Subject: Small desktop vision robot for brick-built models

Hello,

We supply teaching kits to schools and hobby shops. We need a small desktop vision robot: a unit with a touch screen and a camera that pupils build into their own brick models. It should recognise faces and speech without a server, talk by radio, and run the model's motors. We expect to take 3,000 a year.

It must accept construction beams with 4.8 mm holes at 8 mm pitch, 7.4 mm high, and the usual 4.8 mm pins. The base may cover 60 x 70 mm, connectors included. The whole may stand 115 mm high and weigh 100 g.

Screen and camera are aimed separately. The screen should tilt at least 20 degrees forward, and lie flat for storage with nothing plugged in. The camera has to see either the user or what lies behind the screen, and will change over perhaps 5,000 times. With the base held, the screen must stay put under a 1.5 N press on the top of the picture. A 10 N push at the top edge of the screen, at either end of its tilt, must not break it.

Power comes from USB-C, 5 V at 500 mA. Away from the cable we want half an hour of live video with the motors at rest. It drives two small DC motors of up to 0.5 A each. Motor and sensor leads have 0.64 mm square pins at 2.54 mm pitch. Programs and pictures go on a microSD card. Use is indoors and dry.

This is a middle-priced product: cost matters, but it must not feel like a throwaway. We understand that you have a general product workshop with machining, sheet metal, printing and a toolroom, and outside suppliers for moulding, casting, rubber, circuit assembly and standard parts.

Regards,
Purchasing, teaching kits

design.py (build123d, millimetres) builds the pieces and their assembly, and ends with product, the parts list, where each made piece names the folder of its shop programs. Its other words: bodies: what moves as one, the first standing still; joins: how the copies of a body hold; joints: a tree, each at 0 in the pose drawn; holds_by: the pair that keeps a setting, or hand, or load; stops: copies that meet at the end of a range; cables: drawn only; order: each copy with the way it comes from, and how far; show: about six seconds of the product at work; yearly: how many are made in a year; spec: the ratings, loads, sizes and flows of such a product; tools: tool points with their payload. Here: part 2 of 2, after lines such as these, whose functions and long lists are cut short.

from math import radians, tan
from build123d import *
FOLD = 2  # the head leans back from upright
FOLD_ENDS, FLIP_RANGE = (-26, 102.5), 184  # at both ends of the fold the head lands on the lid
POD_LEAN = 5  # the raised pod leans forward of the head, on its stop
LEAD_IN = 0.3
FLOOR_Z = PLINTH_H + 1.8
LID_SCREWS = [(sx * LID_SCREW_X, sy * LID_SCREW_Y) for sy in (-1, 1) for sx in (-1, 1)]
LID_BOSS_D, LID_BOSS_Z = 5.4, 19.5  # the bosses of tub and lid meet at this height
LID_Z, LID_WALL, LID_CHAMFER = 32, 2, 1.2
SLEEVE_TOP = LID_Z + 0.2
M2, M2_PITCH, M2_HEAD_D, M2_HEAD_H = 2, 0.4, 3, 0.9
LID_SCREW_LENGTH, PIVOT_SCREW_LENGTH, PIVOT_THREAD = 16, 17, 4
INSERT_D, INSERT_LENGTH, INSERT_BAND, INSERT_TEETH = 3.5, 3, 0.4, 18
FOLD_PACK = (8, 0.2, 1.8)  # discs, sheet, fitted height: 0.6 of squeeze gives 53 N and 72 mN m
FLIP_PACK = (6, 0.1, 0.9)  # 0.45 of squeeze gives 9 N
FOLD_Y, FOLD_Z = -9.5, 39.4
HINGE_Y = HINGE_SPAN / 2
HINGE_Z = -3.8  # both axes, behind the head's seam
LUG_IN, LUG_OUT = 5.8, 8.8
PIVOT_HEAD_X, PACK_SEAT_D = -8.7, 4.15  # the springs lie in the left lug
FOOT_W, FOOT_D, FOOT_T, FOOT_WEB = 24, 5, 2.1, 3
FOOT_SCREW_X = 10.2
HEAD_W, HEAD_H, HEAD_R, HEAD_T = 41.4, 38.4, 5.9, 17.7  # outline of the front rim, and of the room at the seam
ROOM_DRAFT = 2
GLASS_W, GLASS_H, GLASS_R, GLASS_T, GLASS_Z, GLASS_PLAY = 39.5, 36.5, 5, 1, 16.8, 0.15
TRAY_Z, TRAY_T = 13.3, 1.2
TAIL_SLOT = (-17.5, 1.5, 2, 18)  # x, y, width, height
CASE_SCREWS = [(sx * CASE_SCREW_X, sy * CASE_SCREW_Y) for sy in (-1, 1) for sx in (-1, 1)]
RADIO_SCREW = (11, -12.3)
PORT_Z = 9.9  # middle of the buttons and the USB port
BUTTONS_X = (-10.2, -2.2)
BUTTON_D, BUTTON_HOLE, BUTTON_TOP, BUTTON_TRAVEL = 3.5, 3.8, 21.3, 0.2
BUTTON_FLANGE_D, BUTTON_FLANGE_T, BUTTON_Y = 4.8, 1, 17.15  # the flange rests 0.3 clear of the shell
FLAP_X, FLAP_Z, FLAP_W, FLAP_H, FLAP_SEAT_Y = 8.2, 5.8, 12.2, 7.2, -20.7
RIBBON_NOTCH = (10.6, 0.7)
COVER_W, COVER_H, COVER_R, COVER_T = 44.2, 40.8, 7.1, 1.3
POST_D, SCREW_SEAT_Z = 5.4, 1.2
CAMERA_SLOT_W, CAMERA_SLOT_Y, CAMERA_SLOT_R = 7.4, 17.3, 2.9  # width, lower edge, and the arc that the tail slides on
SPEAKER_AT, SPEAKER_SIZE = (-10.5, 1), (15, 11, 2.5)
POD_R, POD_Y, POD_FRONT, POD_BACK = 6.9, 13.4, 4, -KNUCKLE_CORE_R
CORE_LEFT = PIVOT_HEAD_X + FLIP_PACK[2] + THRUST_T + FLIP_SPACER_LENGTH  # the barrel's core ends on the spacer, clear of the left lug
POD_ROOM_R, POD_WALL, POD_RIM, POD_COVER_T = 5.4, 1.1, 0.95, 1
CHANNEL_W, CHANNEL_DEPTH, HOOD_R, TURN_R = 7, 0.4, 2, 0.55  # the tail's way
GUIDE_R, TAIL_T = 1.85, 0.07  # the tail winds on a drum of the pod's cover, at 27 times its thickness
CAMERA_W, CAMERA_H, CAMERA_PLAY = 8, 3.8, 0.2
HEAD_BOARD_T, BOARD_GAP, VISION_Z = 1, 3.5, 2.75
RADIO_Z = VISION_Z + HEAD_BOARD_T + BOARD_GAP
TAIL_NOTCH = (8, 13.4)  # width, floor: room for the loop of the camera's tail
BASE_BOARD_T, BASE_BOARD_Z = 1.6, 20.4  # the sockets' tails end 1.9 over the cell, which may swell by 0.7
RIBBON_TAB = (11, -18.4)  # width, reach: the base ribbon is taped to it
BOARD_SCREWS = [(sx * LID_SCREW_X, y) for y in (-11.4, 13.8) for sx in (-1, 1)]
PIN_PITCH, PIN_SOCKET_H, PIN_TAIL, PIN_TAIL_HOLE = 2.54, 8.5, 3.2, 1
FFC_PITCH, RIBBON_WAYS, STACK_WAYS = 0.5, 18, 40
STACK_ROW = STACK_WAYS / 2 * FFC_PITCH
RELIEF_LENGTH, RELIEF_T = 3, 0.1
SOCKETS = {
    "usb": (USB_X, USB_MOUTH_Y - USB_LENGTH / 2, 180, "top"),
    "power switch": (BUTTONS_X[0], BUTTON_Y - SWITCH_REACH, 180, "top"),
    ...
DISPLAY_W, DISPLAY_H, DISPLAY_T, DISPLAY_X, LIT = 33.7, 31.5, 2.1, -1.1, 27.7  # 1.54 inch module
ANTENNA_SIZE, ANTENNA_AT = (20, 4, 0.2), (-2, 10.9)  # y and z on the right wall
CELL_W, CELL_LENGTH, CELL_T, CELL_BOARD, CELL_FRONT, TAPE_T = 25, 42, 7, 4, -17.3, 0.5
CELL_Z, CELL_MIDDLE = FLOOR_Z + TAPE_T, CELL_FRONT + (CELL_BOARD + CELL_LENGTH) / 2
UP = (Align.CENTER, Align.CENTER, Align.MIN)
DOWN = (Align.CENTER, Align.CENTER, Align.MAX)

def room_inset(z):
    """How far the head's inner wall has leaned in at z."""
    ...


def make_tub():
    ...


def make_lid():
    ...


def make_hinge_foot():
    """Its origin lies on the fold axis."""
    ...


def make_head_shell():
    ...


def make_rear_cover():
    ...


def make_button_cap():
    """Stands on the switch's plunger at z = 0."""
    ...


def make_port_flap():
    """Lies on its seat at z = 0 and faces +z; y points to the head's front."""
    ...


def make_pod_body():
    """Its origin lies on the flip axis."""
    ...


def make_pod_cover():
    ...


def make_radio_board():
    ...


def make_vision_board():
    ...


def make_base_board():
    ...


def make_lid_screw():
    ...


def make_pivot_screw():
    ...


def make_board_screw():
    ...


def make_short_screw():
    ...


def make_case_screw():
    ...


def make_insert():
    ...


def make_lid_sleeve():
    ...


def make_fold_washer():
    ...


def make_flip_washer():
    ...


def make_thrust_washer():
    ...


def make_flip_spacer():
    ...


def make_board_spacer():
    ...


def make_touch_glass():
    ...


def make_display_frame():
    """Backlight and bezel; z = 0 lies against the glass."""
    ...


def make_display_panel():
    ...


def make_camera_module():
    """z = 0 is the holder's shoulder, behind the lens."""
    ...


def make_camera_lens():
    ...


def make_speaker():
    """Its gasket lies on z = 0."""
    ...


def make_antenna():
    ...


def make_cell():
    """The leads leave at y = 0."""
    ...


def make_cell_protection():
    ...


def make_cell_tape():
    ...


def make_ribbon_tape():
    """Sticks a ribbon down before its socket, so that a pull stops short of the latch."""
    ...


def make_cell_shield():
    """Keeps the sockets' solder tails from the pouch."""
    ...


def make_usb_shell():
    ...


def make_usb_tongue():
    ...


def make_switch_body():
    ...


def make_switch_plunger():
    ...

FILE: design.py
def side_entry_socket(width, back, front, height, mouth):
    """A housing from y = back to y = -front; mouth is the width, height, depth and level of its opening."""
    with BuildPart() as socket:
        with Locations((0, (back - front) / 2, 0)):
            Box(width, back + front, height, align=UP)
        chamfer(socket.edges().filter_by(Axis.X).group_by(Axis.Z)[-1].sort_by(Axis.Y)[-1], 0.3)
        with Locations((0, -front, mouth[3])):
            Box(mouth[0], 2 * mouth[2], mouth[1], mode=Mode.SUBTRACT)
    return socket.part


def ffc_socket(ways):
    return side_entry_socket(ways * FFC_PITCH + 3.1, 1.2, 4.4, 2, (ways * FFC_PITCH + 0.6, 0.6, 3, 1))


def make_ribbon_socket():
    return ffc_socket(RIBBON_WAYS)


def make_display_socket():
    return ffc_socket(12)


def make_touch_socket():
    return ffc_socket(6)


def make_camera_socket():
    return side_entry_socket(7.8, 1.3, 1.9, 1, (6.7, 0.3, 2, 0.5))


def make_card_socket():
    return side_entry_socket(13.85, 7.8, 8.1, 1.7, (11.3, 1.1, 13.4, 0.95))


def make_i2c_socket():
    return side_entry_socket(6, 1.7, 2.6, 2.9, (5, 1.9, 3, 1.55))


def make_speaker_socket():
    """A tray: the plug goes in from above, and its leads leave by a notch."""
    with BuildPart() as socket:
        with Locations((0, -0.25, 0)):
            Box(4.2, 4.5, 1.4, align=UP)
        with Locations((0, -0.25, 0.3)):
            Box(3.1, 3.7, 1.1, align=UP, mode=Mode.SUBTRACT)
        with Locations((0, -2.3, 0.55)):
            Box(2, 0.6, 1, align=UP, mode=Mode.SUBTRACT)
    return socket.part


def make_speaker_plug():
    with BuildPart() as plug:
        with Locations((0, -0.25, 0.3)):
            Box(3.14, 3.74, 1.25, align=UP)
    return plug.part


def make_cell_socket():
    return side_entry_socket(9.9, 3.2, 4.4, 5.5, (7.9, 4.6, 4.85, 2.75))


def make_cell_plug():
    with BuildPart() as plug:
        with Locations((0, 0.45, 2.75)):
            Box(7.8, 6.85, 4.5, align=(Align.CENTER, Align.MAX, Align.CENTER))
    return plug.part


def make_antenna_socket():
    with BuildPart() as socket:
        Box(2.6, 2.6, 0.35, align=UP)
        Cylinder(1, 1.25, align=UP)
    return socket.part


def make_antenna_plug():
    with BuildPart() as plug:
        with Locations((0, 0, 0.5)):
            Cylinder(1.3, 1.9, align=UP)
            with Locations((0, -1.9, 1.2)):
                Box(1.5, 2.4, 1.4)
            Cylinder(1, 0.75, align=UP, mode=Mode.SUBTRACT)
    return plug.part


def make_stack_socket():
    with BuildPart() as socket:
        Box(STACK_ROW + 2.1, 3.8, 2.2, align=UP)
        with Locations((0, 0, 0.7)):
            Box(STACK_ROW + 0.9, 2.4, 1.5, align=UP, mode=Mode.SUBTRACT)
    return socket.part


def make_stack_header():
    with BuildPart() as header:
        Box(STACK_ROW + 2.2, 3.8, BOARD_GAP - 2.2, align=UP)
        Box(STACK_ROW + 0.8, 2.3, BOARD_GAP - 0.8, align=UP)
        chamfer(header.edges().group_by(Axis.Z)[-1], LEAD_IN)
    return header.part


def pin_socket(ways, rows, plane, tail=0):
    """A strip for 0.64 square pins at 2.54 pitch, with its back on the plane."""
    with BuildPart() as strip:
        with BuildSketch(plane):
            Rectangle(ways * PIN_PITCH, rows * 2.5)
        extrude(amount=PIN_SOCKET_H)
        with BuildSketch(plane.offset(PIN_SOCKET_H)):
            with GridLocations(PIN_PITCH, PIN_PITCH, ways, rows):
                Rectangle(1, 1)
        extrude(amount=-6.5, mode=Mode.SUBTRACT)
        if tail:
            with GridLocations(PIN_PITCH, PIN_PITCH, ways, rows):
                Box(0.64, 0.4, tail, align=DOWN)
    return strip.part


def make_motor_socket():
    return pin_socket(5, 2, Plane.XY, PIN_TAIL)


def make_sensor_socket():
    return pin_socket(4, 1, Plane.XY, PIN_TAIL)


def make_side_socket():
    return pin_socket(8, 1, Plane.XZ.shift_origin((0, 0, 1.25)))


# ================================================================ Places

HEAD = Location((0, FOLD_Y, FOLD_Z), (90 - FOLD, 0, 0)) * Pos(0, HINGE_Y, -HINGE_Z)
POD = HEAD * Location((0, HINGE_Y, HINGE_Z), (POD_LEAN, 0, 0))
RADIO = HEAD * Pos(0, 0, RADIO_Z)
VISION = HEAD * Pos(0, 0, VISION_Z)
BASE_BOARD = Pos(0, 0, BASE_BOARD_Z)
ANTENNA = HEAD * Location((HEAD_W / 2 - room_inset(ANTENNA_AT[1]), *ANTENNA_AT), (0, -90 - ROOM_DRAFT, 90))
HINGES = (-HINGE_Y, HINGE_Y)  # fold, flip


def on_hinge(x, y, way):
    """On a hinge's axis at x, with the piece's z along +x (way 1) or -x (way -1)."""
    return HEAD * Location((x, y, HINGE_Z), (0, 90 * way, 0))


def on_board(board, name):
    x, y, turn, side = SOCKETS[name]
    if side == "under":
        return board * Location((x, y, 0), (0, 0, turn)) * Rot(0, 180, 0)
    return board * Location((x, y, BASE_BOARD_T if board is BASE_BOARD else HEAD_BOARD_T), (0, 0, turn))


if __name__ == "__main__":
    insert, short_screw, pivot_screw = make_insert(), make_short_screw(), make_pivot_screw()
    sleeve, lid_screw, case_screw, spacer = make_lid_sleeve(), make_lid_screw(), make_case_screw(), make_board_spacer()
    cap, switch, plunger, ribbon_socket = make_button_cap(), make_switch_body(), make_switch_plunger(), make_ribbon_socket()
    ribbon_tape, thrust_washer = make_ribbon_tape(), make_thrust_washer()
    assembly = Compound(children=[
        Location() * make_tub(),  # Tub-1
        *[Pos(x, y, LID_BOSS_Z) * insert for x, y in LID_SCREWS],  # Insert
        Pos(0, CELL_MIDDLE, FLOOR_Z) * make_cell_tape(),  # Cell tape-1
        Pos(0, CELL_FRONT, CELL_Z) * make_cell(),  # Cell-1
        Pos(0, CELL_FRONT, CELL_Z) * make_cell_protection(),  # Cell protection-1
        Pos(0, CELL_MIDDLE, CELL_Z + CELL_T) * make_cell_shield(),  # Cell shield-1
        BASE_BOARD * make_base_board(),  # Base board-1
        on_board(BASE_BOARD, "base ribbon") * ribbon_socket,  # Ribbon socket-1
        on_board(BASE_BOARD, "cell") * make_cell_socket(),  # Cell socket-1
        on_board(BASE_BOARD, "cell") * make_cell_plug(),  # Cell plug-1
        on_board(BASE_BOARD, "motors") * make_motor_socket(),  # Motor socket-1
        on_board(BASE_BOARD, "sensors") * make_sensor_socket(),  # Sensor socket-1
        *[Pos(x, y, BASE_BOARD_Z + BASE_BOARD_T) * short_screw for x, y in BOARD_SCREWS],  # Short screw
        Location() * make_lid(),  # Lid-1
        *[Pos(x, y, SLEEVE_TOP) * sleeve for x, y in LID_SCREWS],  # Lid sleeve
        *[Pos(x, y, SLEEVE_TOP) * lid_screw for x, y in LID_SCREWS],  # Lid screw
        Pos(0, FOLD_Y, FOLD_Z) * make_hinge_foot(),  # Hinge foot-1
        *[Pos(s * FOOT_SCREW_X, FOLD_Y, LID_Z + FOOT_T) * short_screw for s in (-1, 1)],  # Short screw
        HEAD * make_head_shell(),  # Head shell-1
        HEAD * Pos(0, 0, GLASS_Z) * make_touch_glass(),  # Touch glass-1
        HEAD * Pos(0, 0, GLASS_Z) * make_display_frame(),  # Display frame-1
        HEAD * Pos(0, 0, GLASS_Z) * make_display_panel(),  # Display panel-1
        *[HEAD * Location((x, BUTTON_Y, PORT_Z), (-90, 0, 0)) * cap for x in BUTTONS_X],  # Button cap
        HEAD * Location((FLAP_X, FLAP_SEAT_Y, FLAP_Z), (90, 0, 0)) * make_port_flap(),  # Port flap-1
        ANTENNA * make_antenna(),  # Antenna-1
        RADIO * make_radio_board(),  # Radio board-1
        on_board(RADIO, "usb") * make_usb_shell(),  # USB shell-1
        on_board(RADIO, "usb") * make_usb_tongue(),  # USB tongue-1
        *[on_board(RADIO, name) * switch for name in ("power switch", "reset switch")],  # Switch body
        *[on_board(RADIO, name) * plunger for name in ("power switch", "reset switch")],  # Switch plunger
        on_board(RADIO, "display") * make_display_socket(),  # Display socket-1
        on_board(RADIO, "touch") * make_touch_socket(),  # Touch socket-1
        on_board(RADIO, "antenna") * make_antenna_socket(),  # Antenna socket-1
        on_board(RADIO, "antenna") * make_antenna_plug(),  # Antenna plug-1
        on_board(RADIO, "stack header") * make_stack_header(),  # Stack header-1
        RADIO * Location(RADIO_SCREW, (180, 0, 0)) * make_board_screw(),  # Board screw-1
        *[VISION * Pos(x, y, HEAD_BOARD_T) * spacer for x, y in CASE_SCREWS],  # Board spacer
        VISION * make_vision_board(),  # Vision board-1
        on_board(VISION, "stack socket") * make_stack_socket(),  # Stack socket-1
        on_board(VISION, "card") * make_card_socket(),  # Card socket-1
        on_board(VISION, "i2c") * make_i2c_socket(),  # I2C socket-1
        on_board(VISION, "side") * make_side_socket(),  # Side socket-1
        on_board(VISION, "camera") * make_camera_socket(),  # Camera socket-1
        on_board(VISION, "head ribbon") * ribbon_socket,  # Ribbon socket-2
        on_board(VISION, "speaker") * make_speaker_socket(),  # Speaker socket-1
        on_board(VISION, "speaker") * make_speaker_plug(),  # Speaker plug-1
        HEAD * make_rear_cover(),  # Rear cover-1
        HEAD * Pos(*SPEAKER_AT) * make_speaker(),  # Speaker-1
        HEAD * Pos(0, -COVER_H / 2) * ribbon_tape,  # Ribbon tape-1
        VISION * Pos(0, TAIL_NOTCH[1] - RELIEF_LENGTH, -RELIEF_T) * ribbon_tape,  # Ribbon tape-2
        BASE_BOARD * Pos(0, RIBBON_TAB[1], BASE_BOARD_T) * ribbon_tape,  # Ribbon tape-3
        *[HEAD * Location((x, y, SCREW_SEAT_Z), (180, 0, 0)) * case_screw for x, y in CASE_SCREWS],  # Case screw
        *[on_hinge(LUG_OUT, y, 1) * insert for y in HINGES],  # Insert
        on_hinge(PIVOT_HEAD_X, HINGES[0], 1) * make_fold_washer(),  # Fold washer-1
        on_hinge(PIVOT_HEAD_X, HINGES[1], 1) * make_flip_washer(),  # Flip washer-1
        *[on_hinge(PIVOT_HEAD_X + pack[2], y, 1) * thrust_washer for y, pack in zip(HINGES, (FOLD_PACK, FLIP_PACK))],  # Thrust washer
        on_hinge(CORE_LEFT, HINGES[1], 1) * make_flip_spacer(),  # Flip spacer-1
        *[on_hinge(PIVOT_HEAD_X, y, -1) * pivot_screw for y in HINGES],  # Pivot screw
        POD * make_pod_body(),  # Pod body-1
        POD * make_pod_cover(),  # Pod cover-1
        POD * Pos(0, POD_Y, POD_FRONT - POD_WALL) * make_camera_module(),  # Camera module-1
        POD * Pos(0, POD_Y, POD_FRONT - POD_WALL) * make_camera_lens(),  # Camera lens-1
    ])


# ================================================================ Product


def point(frame, *at):
    return [round(v, 3) for v in (frame * Pos(*at)).position]


def way(frame, *direction):
    return [round(v, 4) for v in ((frame * Pos(*direction)).position - frame.position).normalized()]


def via(body, frame, at, direction):
    return [body, point(frame, *at), way(frame, *direction)]


def copies(name, *numbers):
    return [f"{name}-{n}" for n in numbers]


def made(folder, material, finish):
    return {"folder": folder, "material": material, "finish": finish}


def bought(name, material, finish, grams, **more):
    return {"bought": name, "material": material, "finish": finish, "grams": grams, **more}


def m2_thread(male, length, plain=0):
    return [{"male": male, "d": M2, "pitch": M2_PITCH, "from": [0, 0, -plain], "to": [0, 0, -length]}]


def put(names, direction, travel):
    return {"put": names if isinstance(names, list) else [names], "from": direction, "travel": travel}


def base_ribbon(x):
    """One core, from the vision board out through the seam and past the knuckle. Its loop in the base lets lid and head be set aside."""
    mouth, board = SOCKETS["head ribbon"][1] - 3, BASE_BOARD_Z + BASE_BOARD_T
    tape = board + RELIEF_T + FFC_PITCH / 2
    return [
        via("head", HEAD, (x, mouth, VISION_Z - 1), (0, -1, 0)),
        via("head", HEAD, (x, mouth - 1.6, VISION_Z - 1), (0, -1, 0)),
        via("head", HEAD, (x, RELIEF_LENGTH - COVER_H / 2, RIBBON_NOTCH[1] / 2), (0, -1, 0)),
        via("head", HEAD, (x, -HINGE_Y, RIBBON_NOTCH[1] / 2), (0, -1, 0)),
        via("base", FLOOR, (x, -15.6, LID_Z - 1), (0, -0.4, -1)),
        via("base", FLOOR, (x, -20, 27.6), (0, -1, -0.3)),
        via("base", FLOOR, (x, -24.8, 22.6), (0, 0, -1)),
        via("base", FLOOR, (x, -24.8, FLOOR_Z + 3), (0, 0, -1)),
        via("base", FLOOR, (x, -22.6, FLOOR_Z + 0.8), (0, 1, 0)),
        via("base", FLOOR, (x, -20.4, FLOOR_Z + 3), (0, 0, 1)),
        via("base", FLOOR, (x, -20.4, tape - 2), (0, 0, 1)),
        via("base", FLOOR, (x, RIBBON_TAB[1], tape), (0, 1, 0)),
        via("base", FLOOR, (x, RIBBON_TAB[1] + RELIEF_LENGTH - 0.5, tape), (0, 1, 0)),
        via("base", FLOOR, (x, SOCKETS["base ribbon"][1] - 4.4, board + 1), (0, 1, 0)),
        via("base", FLOOR, (x, SOCKETS["base ribbon"][1] - 3, board + 1), (0, 1, 0)),
    ]


def camera_ribbon():
    """Down the neck, round the drum and in through the cover. Its loop holds 8 of slack for the 6.2 that the flip winds up."""
    channel, wrap = POD_BACK + POD_COVER_T + CHANNEL_DEPTH / 2, (GUIDE_R + HOOD_R) / 2
    rise, top, tape = CAMERA_SLOT_R + HOOD_R - wrap, RADIO_Z - 0.3, VISION_Z - RELIEF_T - TAIL_T / 2
    up, down = HINGE_Y - rise, TAIL_NOTCH[1] + 0.5
    return [
        via("pod", POD, (0, POD_Y - CAMERA_W / 2, channel), (0, -1, 0)),
        via("pod", POD, (0, HOOD_R + TURN_R, channel), (0, -1, 0)),
        via("pod", POD, (0, wrap, 0), (0, 0, 1)),
        via("head", HEAD, (0, HINGE_Y, HINGE_Z + wrap), (0, -1, 0)),
        via("head", HEAD, (0, up, HINGE_Z + wrap + rise), (0, 0, 1)),
        via("head", HEAD, (0, up, top - (up - down) / 2), (0, 0, 1)),
        via("head", HEAD, (0, (up + down) / 2, top), (0, -1, 0)),
        via("head", HEAD, (0, down, top - (up - down) / 2), (0, 0, -1)),
        via("head", HEAD, (0, down, tape + 0.7), (0, 0, -1)),
        via("head", HEAD, (0, down - 0.7, tape), (0, -1, 0)),
        via("head", HEAD, (0, TAIL_NOTCH[1] - RELIEF_LENGTH + 0.8, tape), (0, -1, 0)),
        via("head", HEAD, (0, SOCKETS["camera"][1] + 1.9, VISION_Z - 0.5), (0, -1, 0)),
        via("head", HEAD, (0, SOCKETS["camera"][1] + 1, VISION_Z - 0.5), (0, -1, 0)),
    ]


def screen_tail(name, start_x, start_z):
    """Through the tray and folded in a Z, long enough to be latched while the board lies beside the shell."""
    x, y = SOCKETS[name][:2]
    level = RADIO_Z + HEAD_BOARD_T + 1
    return [
        via("head", HEAD, (start_x, y, start_z), (0, 0, -1)),
        via("head", HEAD, (start_x, y, TRAY_Z + 0.4), (0, 0, -1)),
        via("head", HEAD, (start_x + 1.2, y, TRAY_Z - 0.6), (1, 0, 0)),
        via("head", HEAD, (x + 8, y, TRAY_Z - 0.6), (1, 0, 0)),
        via("head", HEAD, (x + 8.9, y, TRAY_Z - 1.5), (0, 0, -1)),
        via("head", HEAD, (x + 8, y, TRAY_Z - 2.4), (-1, 0, 0)),
        via("head", HEAD, (x - 6, y, TRAY_Z - 2.4), (-1, 0, 0)),
        via("head", HEAD, (x - 6.8, y, level + 0.8), (0, 0, -1)),
        via("head", HEAD, (x - 6, y, level), (1, 0, 0)),
        via("head", HEAD, (x - 3, y, level), (1, 0, 0)),
    ]


def cell_lead(k):
    x, y = SOCKETS["cell"][:2]
    low, high = CELL_Z + CELL_T / 2, BASE_BOARD_Z + BASE_BOARD_T + 2.75
    return [
        via("base", FLOOR, (9 + 1.6 * k, CELL_FRONT, low), (0, -1, 0)),
        via("base", FLOOR, (9 + 1.6 * k, -24.3, (low + high) / 2), (0, 0, 1)),
        via("base", FLOOR, (9.3 + 1.6 * k, CELL_FRONT, high), (0.1, 1, 0)),
        via("base", FLOOR, (x + 2 * k, y - 6.4, high), (0, 1, 0)),
    ]


def speaker_lead(side):
    """With a loop, so that it is plugged in before the cover is laid on."""
    (x, y), edge, off = SOCKETS["speaker"][:2], SPEAKER_AT[0] + SPEAKER_SIZE[0] / 2, 0.6 * side
    return [
        via("head", HEAD, (edge, y - off, 1.3), (1, 0, 0)),
        via("head", HEAD, (x - 3, y + 4.2 - off, 0.6), (1, 0, 0)),
        via("head", HEAD, (x + 2, y + 4.2 - off, 0.6), (1, 0, 0)),
        via("head", HEAD, (x + 5.6 + off, y + 8, 0.8), (0, 1, 0)),
        via("head", HEAD, (x + 5.6 + off, y + 12.5, 1), (0, 1, 0)),
        via("head", HEAD, (x + 2.8, y + 15.3 + off, 1.4), (-1, 0, 0)),
        via("head", HEAD, (x - off, y + 12.5, VISION_Z - 0.9), (0, -1, 0)),
        via("head", HEAD, (x - off, y + 2.1, VISION_Z - 0.9), (0, -1, 0)),
    ]


def antenna_lead():
    """With a loop, so that it is plugged in while the board lies beside the shell."""
    feed = ANTENNA_AT[0] - ANTENNA_SIZE[0] / 2 + 0.6
    return [
        via("head", on_board(RADIO, "antenna"), (0, -3.1, 1.7), (0, -1, 0)),
        via("head", HEAD, (12.5, -9, 10.2), (-1, 0, 0)),
        via("head", HEAD, (5, -9, 10.4), (-1, 0, 0)),
        via("head", HEAD, (1.5, -5.5, 10.7), (0, 1, 0)),
        via("head", HEAD, (1.5, 5.5, 11), (0, 1, 0)),
        via("head", HEAD, (5, 9, 11.4), (1, 0, 0)),
        via("head", HEAD, (8.5, 5.5, 11.8), (0, -1, 0)),
        via("head", HEAD, (14, -8, 12), (1, -1, 0)),
        via("head", HEAD, (HEAD_W / 2 - 0.6, feed, ANTENNA_AT[1]), (1, 0, 0)),
    ]


def pivot(name, screw, *rings):
    """A pivot screw with its springs, washer and spacer, which its locking patch keeps on it."""
    return {"group": name, "steps": [{"put": [screw]}, *[put(ring, RIGHT, 20) for ring in rings]]}


FLOOR = Location()
ABOVE, LEFT, RIGHT = [0, 0, 1], [-1, 0, 0], [1, 0, 0]
FRONT, BEHIND, HEAD_UP, HEAD_DOWN = way(HEAD, 0, 0, 1), way(HEAD, 0, 0, -1), way(HEAD, 0, 1, 0), way(HEAD, 0, -1, 0)
GLOSS_BLACK, SATIN_BLACK = "#2c2c2e plastic", "#303032 plastic"
CELL = "lithium pouch cell 702540, 3.7 V, 0.7 Ah, 3 C grade, with protection board for 2.1 A steady, thermistor and three leads"
DISPLAY = "1.54 inch IPS display module, 240 x 240, ST7789, 3.3 V, with 12-way tail, 40 long"
CAMERA = "camera module OV2640, 2 megapixels, 8 x 8, with 21-way dynamic flex tail (one layer of rolled copper, 0.07 thick), 33 long"
USB = "USB Type-C receptacle, 16 contacts, GCT USB4105"
SWITCH = "tactile switch, side push, Alps SKRTLAE010, 1.6 N, 0.2 travel"
RADIO_PARTS = ["USB shell-1", "Switch body-1", "Switch body-2", "Display socket-1", "Touch socket-1", "Antenna socket-1", "Stack header-1"]
VISION_TOP = ["Stack socket-1", "Card socket-1", "I2C socket-1", *copies("Board spacer", 1, 2, 3, 4)]
VISION_UNDER = ["Side socket-1", "Camera socket-1", "Ribbon socket-2", "Speaker socket-1"]
VISION_PARTS = VISION_TOP + VISION_UNDER
BASE_PARTS = ["Ribbon socket-1", "Cell socket-1", "Motor socket-1", "Sensor socket-1"]

product = {
    "name": "Desktop vision robot",
    "yearly": 3000,
    "pieces": {
        "Tub": made("tub", "ABS", GLOSS_BLACK),
        "Lid": made("lid", "ABS", GLOSS_BLACK),
        "Hinge foot": made("hinge_foot", "PC-ABS", SATIN_BLACK),
        "Head shell": made("head_shell", "PC-ABS", SATIN_BLACK),
        "Rear cover": made("rear_cover", "PC-ABS", SATIN_BLACK),
        "Button cap": made("button_cap", "ABS", SATIN_BLACK),
        "Port flap": made("port_flap", "TPE", SATIN_BLACK),
        "Pod body": made("pod_body", "PC-ABS", SATIN_BLACK),
        "Pod cover": made("pod_cover", "PA6", SATIN_BLACK),
        "Radio board": made("radio_board", "FR4", "black"),
        "Vision board": made("vision_board", "FR4", "black"),
        "Base board": made("base_board", "FR4", "black"),
        "Lid screw": bought("micro pan head screw M2x16, cross recess PH0, head 3", "steel", "blackened steel", 0.4,
                            threads=m2_thread(True, LID_SCREW_LENGTH)),
        "Pivot screw": bought("wafer head screw M2x17, plain shank and 4 of thread, cross recess PH0, head 4, with locking patch", "steel", "blackened steel", 0.47,
                              threads=m2_thread(True, PIVOT_SCREW_LENGTH, PIVOT_SCREW_LENGTH - PIVOT_THREAD)),
        "Board screw": {"bought": "TAPPING 1.7x5", "finish": "blackened steel"},
        "Short screw": {"bought": "TAPPING 1.7x7", "finish": "blackened steel"},
        "Case screw": {"bought": "TAPPING 1.7x12", "finish": "blackened steel"},
        "Insert": bought("knurled brass heat-set insert M2, 3.5 x 3", "brass", "brass", 0.17, threads=m2_thread(False, INSERT_LENGTH)),
        "Lid sleeve": bought("knurled brass heat-set sleeve, plain bore for M2, 3.5 x 3", "brass", "brass", 0.15),
        "Fold washer": bought("pack of 8 disc spring washers 4 x 2.1 x 0.2 in series, free height 2.4, 53 N at 1.8", "spring steel", "blackened steel", 0.11, flexible=True),
        "Flip washer": bought("pack of 6 disc spring washers 4 x 2.1 x 0.1 in series, free height 1.35, 9 N at 0.9", "spring steel", "blackened steel", 0.04, flexible=True),
        "Thrust washer": bought("flat shim washer 2.1 x 4 x 0.2", "stainless steel", "steel", 0.015),
        "Flip spacer": bought("plain round spacer for M2, 4 x 2.1 x 2", "steel", "blackened steel", 0.14),
        "Board spacer": bought("surface-mount brass spacer 3.6 x 2 x 3.5", "brass", "brass", 0.2),
        "Touch glass": bought("capacitive touch panel for 1.54 inch display, cover glass 39.5 x 36.5 x 1, with 6-way tail, 43 long", "glass", "#46464b glass", 3.6),
        "Display frame": bought(DISPLAY, "PC", "#38383a plastic", 2.4),
        "Display panel": bought(DISPLAY, "glass", "#40424e plastic", 1.9),
        "Camera module": bought(CAMERA, "LCP", "#1c1c1e plastic", 0.5),
        "Camera lens": bought(CAMERA, "glass", "clear", 0.002),
        "Speaker": bought("micro loudspeaker 15 x 11 x 2.5, 8 ohm, 0.7 W, with leads and adhesive gasket", "steel", "steel", 1.3),
        "Antenna": bought("2.4 GHz self-adhesive flexible antenna 20 x 4, with 0.81 coaxial lead, 60 long", "polyimide", "black", 0.1),
        "Cell": bought(CELL, "cell in aluminium foil", "aluminium", 14),
        "Cell protection": bought(CELL, "polyimide tape over a board", "yellow", 0.8),
        "Cell tape": bought("double-sided foam tape 19 x 0.5, 30 long", "foam", "white", 0.1),
        "Cell shield": bought("self-adhesive insulating fish paper 20 x 0.25, 37 long", "paper", "dark green", 0.2),
        "Ribbon tape": bought("double-sided film tape 9 x 0.1, 3 long", "PET", "clear", 0.005),
        "USB shell": bought(USB, "stainless steel", "chrome", 0.4),
        "USB tongue": bought(USB, "LCP", "#55535f plastic", 0.1),
        "Switch body": bought(SWITCH, "LCP", "steel", 0.07),
        "Switch plunger": bought(SWITCH, "LCP", "black plastic", 0.01),

        "Ribbon socket": bought("FFC socket, 18 ways at 0.5, Hirose FH12-18S", "LCP", "#2a2420 plastic", 0.25),
        "Display socket": bought("FFC socket, 12 ways at 0.5, Hirose FH12-12S", "LCP", "#e6dcc3 plastic", 0.17),
        "Touch socket": bought("FFC socket, 6 ways at 0.5, Hirose FH12-6S", "LCP", "#e6dcc3 plastic", 0.11),
        "Camera socket": bought("FPC socket, 21 ways at 0.3, Hirose FH26-21S", "LCP", "#e6dcc3 plastic", 0.05),
        "Card socket": bought("microSD socket, push-push, Hirose DM3AT", "stainless steel", "steel", 0.5),
        "I2C socket": bought("wire socket, 4 ways at 1.0, JST SM04B-SRSS", "PA", "#e6dcc3 plastic", 0.08),
        "Speaker socket": bought("wire socket, 2 ways at 1.2, Molex Pico-EZmate 78171-0002", "LCP", "black plastic", 0.03),
        "Speaker plug": bought("keyed wire plug, 2 ways at 1.2, Molex Pico-EZmate 78172-0002", "LCP", "#e6dcc3 plastic", 0.02),
        "Cell socket": bought("wire socket, 3 ways at 2.0, 2 A, JST S3B-PH-SM4", "PA", "#e6dcc3 plastic", 0.45),
        "Cell plug": bought("keyed wire plug, 3 ways at 2.0, 2 A, JST PHR-3", "PA", "white plastic", 0.2),
        "Antenna socket": bought("coaxial socket Hirose U.FL-R-SMT", "brass", "gold", 0.02),
        "Antenna plug": bought("coaxial plug Hirose U.FL-LP", "brass", "gold", 0.04),
        "Stack header": bought("board-to-board plug, 40 ways at 0.5, 3.5 high, 0.3 A a way, Hirose DF12", "PA", "#e6dcc3 plastic", 0.15),
        "Stack socket": bought("board-to-board socket, 40 ways at 0.5, 0.3 A a way, Hirose DF12", "PA", "#e6dcc3 plastic", 0.13),
        "Motor socket": bought("socket strip, 2 x 5 ways at 2.54, 3 A, Sullins PPTC052LFBN", "PBT", "#141414 plastic", 0.6),
        "Sensor socket": bought("socket strip, 4 ways at 2.54, 3 A, Sullins PPTC041LFBN", "PBT", "#141414 plastic", 0.25),
        "Side socket": bought("socket strip, 8 ways at 2.54, horizontal, surface mount", "PBT", "#141414 plastic", 0.55),
    },
    "bodies": {
        "base": ["Tub-1"],
        "head": [
            "Head shell-1", "Touch glass-1", "Display frame-1", "Display panel-1", "Port flap-1", "Antenna-1", "Antenna plug-1",
            "Radio board-1", "USB tongue-1", *RADIO_PARTS, "Vision board-1", *VISION_PARTS, "Rear cover-1", "Speaker-1", "Speaker plug-1",
            *copies("Ribbon tape", 1, 2), "Board screw-1", *copies("Case screw", 1, 2, 3, 4), *copies("Insert", 5, 6),
            "Fold washer-1", "Flip washer-1", *copies("Thrust washer", 1, 2), "Flip spacer-1", *copies("Pivot screw", 1, 2),
        ],
        "pod": ["Pod body-1", "Pod cover-1", "Camera module-1", "Camera lens-1"],
        "power button": ["Button cap-1", "Switch plunger-1"],
        "reset button": ["Button cap-2", "Switch plunger-2"],
    },
    "joins": [
        # Inserts and sleeves are melted in with a hot tip and hold by their knurl
        *[[insert, "Tub-1", "press"] for insert in copies("Insert", 1, 2, 3, 4)],
        *[[insert, "Rear cover-1", "press"] for insert in copies("Insert", 5, 6)],
        *[[sleeve, "Lid-1", "press"] for sleeve in copies("Lid sleeve", 1, 2, 3, 4)],
        ["Cell tape-1", "Tub-1", "glue"],
        ["Cell-1", "Cell tape-1", "glue"],
        ["Cell protection-1", "Cell-1", "glue"],  # comes welded to the cell's tabs and taped
        ["Cell shield-1", "Cell-1", "glue"],
        ["Touch glass-1", "Head shell-1", "glue"],  # this and the next by die-cut adhesive frames, drawn without thickness
        ["Display frame-1", "Touch glass-1", "glue"],
        ["Antenna-1", "Head shell-1", "glue"],
        ["Speaker-1", "Rear cover-1", "glue"],
        ["Ribbon tape-1", "Rear cover-1", "glue"],
        ["Ribbon tape-2", "Vision board-1", "glue"],
        ["Ribbon tape-3", "Base board-1", "glue"],
        ["Port flap-1", "Head shell-1", "press"],
        ["Camera module-1", "Pod body-1", "glue"],
        ["Pod cover-1", "Pod body-1", "glue"],
        # The plugs hold by their own small catches, and pull out again
        ["Cell plug-1", "Cell socket-1", "press"],
        ["Speaker plug-1", "Speaker socket-1", "press"],
        ["Antenna plug-1", "Antenna socket-1", "press"],
        *[[part, "Radio board-1", "solder"] for part in RADIO_PARTS],
        *[[part, "Vision board-1", "solder"] for part in VISION_PARTS],
        *[[part, "Base board-1", "solder"] for part in BASE_PARTS],
    ],
    # Both hinges are set by hand and stay by friction: the product has no motor of its own.
    # A pivot screw's head and insert both sit in the rear cover, so the screw turns with the head; its locking patch bears the drag of bore and spacer.
    # Each screw is driven until its springs are flat, then backed off by half a turn (fold) or three quarters (flip).
    "joints": [
        {"name": "fold", "type": "hinge", "on": "base", "moves": "head", "at": [0, FOLD_Y, FOLD_Z], "axis": LEFT,
         "range": [end - FOLD for end in FOLD_ENDS], "holds_by": ["Rear cover-1", "Hinge foot-1"]},
        {"name": "flip", "type": "hinge", "on": "head", "moves": "pod", "at": point(POD, 0, 0, 0), "axis": LEFT,
         "range": [0, FLIP_RANGE], "holds_by": ["Rear cover-1", "Pod body-1"]},
        # A cap only rests on its plunger, and the switch's own dome, not the hand, brings both back
        *[{"name": name, "type": "slide", "on": "head", "moves": name + " button", "at": point(HEAD, x, BUTTON_TOP, PORT_Z), "axis": HEAD_DOWN,
           "range": [0, BUTTON_TRAVEL], "holds_by": "hand"} for name, x in zip(("power", "reset"), BUTTONS_X)],
    ],
    "stops": [
        {"joint": "fold", "at": FOLD_ENDS[0] - FOLD, "between": ["Head shell-1", "Lid-1"]},
        {"joint": "fold", "at": FOLD_ENDS[1] - FOLD, "between": ["Rear cover-1", "Lid-1"]},
        {"joint": "flip", "at": 0, "between": ["Pod body-1", "Rear cover-1"]},
        {"joint": "flip", "at": FLIP_RANGE, "between": ["Pod cover-1", "Rear cover-1"]},
        *[{"joint": name, "at": BUTTON_TRAVEL, "between": [f"Switch plunger-{n}", f"Switch body-{n}"]} for n, name in ((1, "power"), (2, "reset"))],
    ],
    "tools": [{"on": "Camera module-1", "at": point(POD, 0, POD_Y, POD_FRONT), "payload_kg": 0}],
    # Rails: VBUS 5 V from the USB port feeds only the charger, which limits it to 0.5 A and gives VSYS 4.4 V. The system comes first,
    #   the cell takes what is left (0.26 A at most) and helps out at peaks; without USB the cell feeds VSYS.
    #   VSYS -> +3V3 (a 2 A converter on each head board), +0V9 (2 A converter, core) and +1V8, +2V8, +1V2 (0.3 A each: camera, flash, OTP).
    #   VBAT 3.7 V from the cell (2.1 A steady): three leads to the base board, 2 A fuse, motor driver (limited to 0.6 A a channel); then a 0.75 A fuse,
    #   four cores of the base ribbon (2 A) and five pins of the stack connector (1.5 A) up to the radio board. VSYS returns by five more.
    #   USER_3V3, limited to 0.2 A by a switch on the radio board, feeds the I2C, side and sensor sockets.
    # USB: the data pair and both CC lines pass a TVS array right behind the port, before the bridge.
    # Motors of the user's model: DRV8833C on the base board, 2 x 5 socket; its inputs and wake line come down the base ribbon.
    # Camera: K210 on the vision board, by the 21-way ribbon. Display: K210, by the stack connector and the 12-way tail.
    # Touch panel (6-way tail), motion sensor and I2C sockets: ESP32 on the radio board. Microphone: K210, by the stack connector.
    # Speaker: MAX98357A on the vision board, two leads. Antenna: coaxial lead. No stop button: reset lets the driver fall asleep.
    # The power button starts the radio board's converter and the ESP32 holds it on. At the next press, or on a flat cell, it lets go:
    #   all rails fall, and 0.02 mA is left on the cell.
    "cables": [
        # The base ribbon is one flat cable, 9 x 0.15, drawn core by core; the three tails are drawn as their middle lines
        *[{"d": FFC_PITCH, "finish": "#3a3a3c plastic", "through": base_ribbon((k - (RIBBON_WAYS - 1) / 2) * FFC_PITCH)} for k in range(RIBBON_WAYS)],
        {"d": TAIL_T, "finish": "black plastic", "through": camera_ribbon()},
        {"d": 0.15, "finish": "#c8781e plastic", "through": screen_tail("display", TAIL_SLOT[0], GLASS_Z - DISPLAY_T)},
        {"d": 0.15, "finish": "#c8781e plastic", "through": screen_tail("touch", TAIL_SLOT[0] - 0.7, GLASS_Z)},
        *[{"d": 1, "finish": colour + " plastic", "through": cell_lead(k)} for k, colour in ((-1, "red"), (0, "yellow"), (1, "black"))],
        *[{"d": 0.6, "finish": colour + " plastic", "through": speaker_lead(side)} for side, colour in ((1, "red"), (-1, "black"))],
        {"d": 0.8, "finish": "grey plastic", "through": antenna_lead()},
    ],
    "order": [
        {"put": ["Tub-1"]},
        put(copies("Insert", 1, 2, 3, 4), ABOVE, 15),
        put("Cell tape-1", ABOVE, 30),
        put(["Cell-1", "Cell protection-1"], ABOVE, 30),
        put("Cell shield-1", ABOVE, 20),
        {"group": "driver", "steps": [{"put": ["Base board-1"]}, put([*BASE_PARTS, "Ribbon tape-3"], ABOVE, 10)]},
        put("@driver", ABOVE, 20),
        put(copies("Short screw", 1, 2, 3, 4), ABOVE, 20),
        {"group": "radio", "steps": [
            {"put": ["Radio board-1"]},
            put(["USB shell-1", "USB tongue-1"], FRONT, 8),
            put(["Switch body-1", "Switch plunger-1"], FRONT, 8),
            put(["Switch body-2", "Switch plunger-2"], FRONT, 8),
            put(["Display socket-1", "Touch socket-1", "Antenna socket-1"], FRONT, 8),
            put("Stack header-1", BEHIND, 8),
            put("Antenna plug-1", FRONT, 8),
        ]},
        {"group": "vision", "steps": [{"put": ["Vision board-1"]}, put(VISION_TOP, FRONT, 8), put([*VISION_UNDER, "Ribbon tape-2"], BEHIND, 8)]},
        # The display is centred on the glass and pressed to it in a laminating jig
        {"group": "screen", "steps": [{"put": ["Touch glass-1"]}, put(["Display frame-1", "Display panel-1"], BEHIND, 10)]},
        pivot("fold pivot", "Pivot screw-1", "Fold washer-1", "Thrust washer-1"),
        pivot("flip pivot", "Pivot screw-2", "Flip washer-1", "Thrust washer-2", "Flip spacer-1"),
        {"group": "camera", "steps": [
            {"put": ["Pod body-1"]},
            put(["Camera module-1", "Camera lens-1"], way(POD, 0, 0, -1), 10),
            put("Pod cover-1", way(POD, 0, 0, -1), 10),
        ]},
        {"group": "back", "steps": [
            {"put": ["Rear cover-1"]},
            put(copies("Insert", 5, 6), RIGHT, 20),
            put(["Speaker-1", "Ribbon tape-1"], FRONT, 8),
            put("@camera", HEAD_UP, 15),  # its tail goes through the cover's slot first
            put("@flip pivot", LEFT, 25),
        ]},
        # Once the screen is in, the shell lies face down and all else goes in from above
        {"group": "head", "steps": [
            {"put": ["Head shell-1"]},
            put("@screen", FRONT, 10),
            {"put": ["Antenna-1"], "path": [[-3, 0, 0], [20 * v for v in BEHIND]]},
            # A strip of masking tape outside keeps both caps until the board is home
            {"put": copies("Button cap", 1, 2), "path": [[4 * v for v in HEAD_DOWN], [20 * v for v in BEHIND]]},
            # Both screen tails and the antenna's plug go on while the board lies beside the shell; it slides up until its tab meets the wall
            {"put": ["@radio"], "path": [[1.45 * v for v in HEAD_DOWN], [20 * v for v in BEHIND]]},
            put("Board screw-1", BEHIND, 20),
            put("@vision", BEHIND, 15),  # the walls pilot it onto the stack header, in plain view
            put("Speaker plug-1", BEHIND, 8),  # the base ribbon and the camera's tail are latched and taped on the same open face
            put("@back", BEHIND, 15),
            put(copies("Case screw", 1, 2, 3, 4), BEHIND, 20),
            put("Port flap-1", HEAD_DOWN, 12),
        ]},
        {"group": "top", "steps": [
            {"put": ["Lid-1"]},
            put(copies("Lid sleeve", 1, 2, 3, 4), ABOVE, 10),
            put("Hinge foot-1", ABOVE, 10),
            put(copies("Short screw", 5, 6), ABOVE, 15),
        ]},
        # Lid and head wait in a nest, 30 over the tub, while the base ribbon is passed through the lid, latched and taped; then the cell is plugged in
        {"put": ["Cell plug-1"], "path": [[0, -5.5, 0], [0, 0, 15]]},
        put("@top", ABOVE, 15),
        put(copies("Lid screw", 1, 2, 3, 4), ABOVE, 20),
        put("@head", ABOVE, 15),
        put("@fold pivot", LEFT, 25),
    ],
    "show": [
        {"move": {"power": BUTTON_TRAVEL}, "seconds": 0.3},
        {"move": {"power": 0}, "seconds": 0.3},
        {"move": {"fold": 30}, "seconds": 1},
        {"move": {"flip": 180}, "seconds": 1.4},
        {"move": {"fold": 88 - FOLD}, "seconds": 1.2},
        {"move": {"fold": 0}, "seconds": 1.2},
        {"move": {"flip": 0}, "seconds": 1.2},
    ],
    "spec": {
        "size": [53, 64, None],
        "grams": 85,
        "volts": 5,
        "watts": 2.5,
    },
}
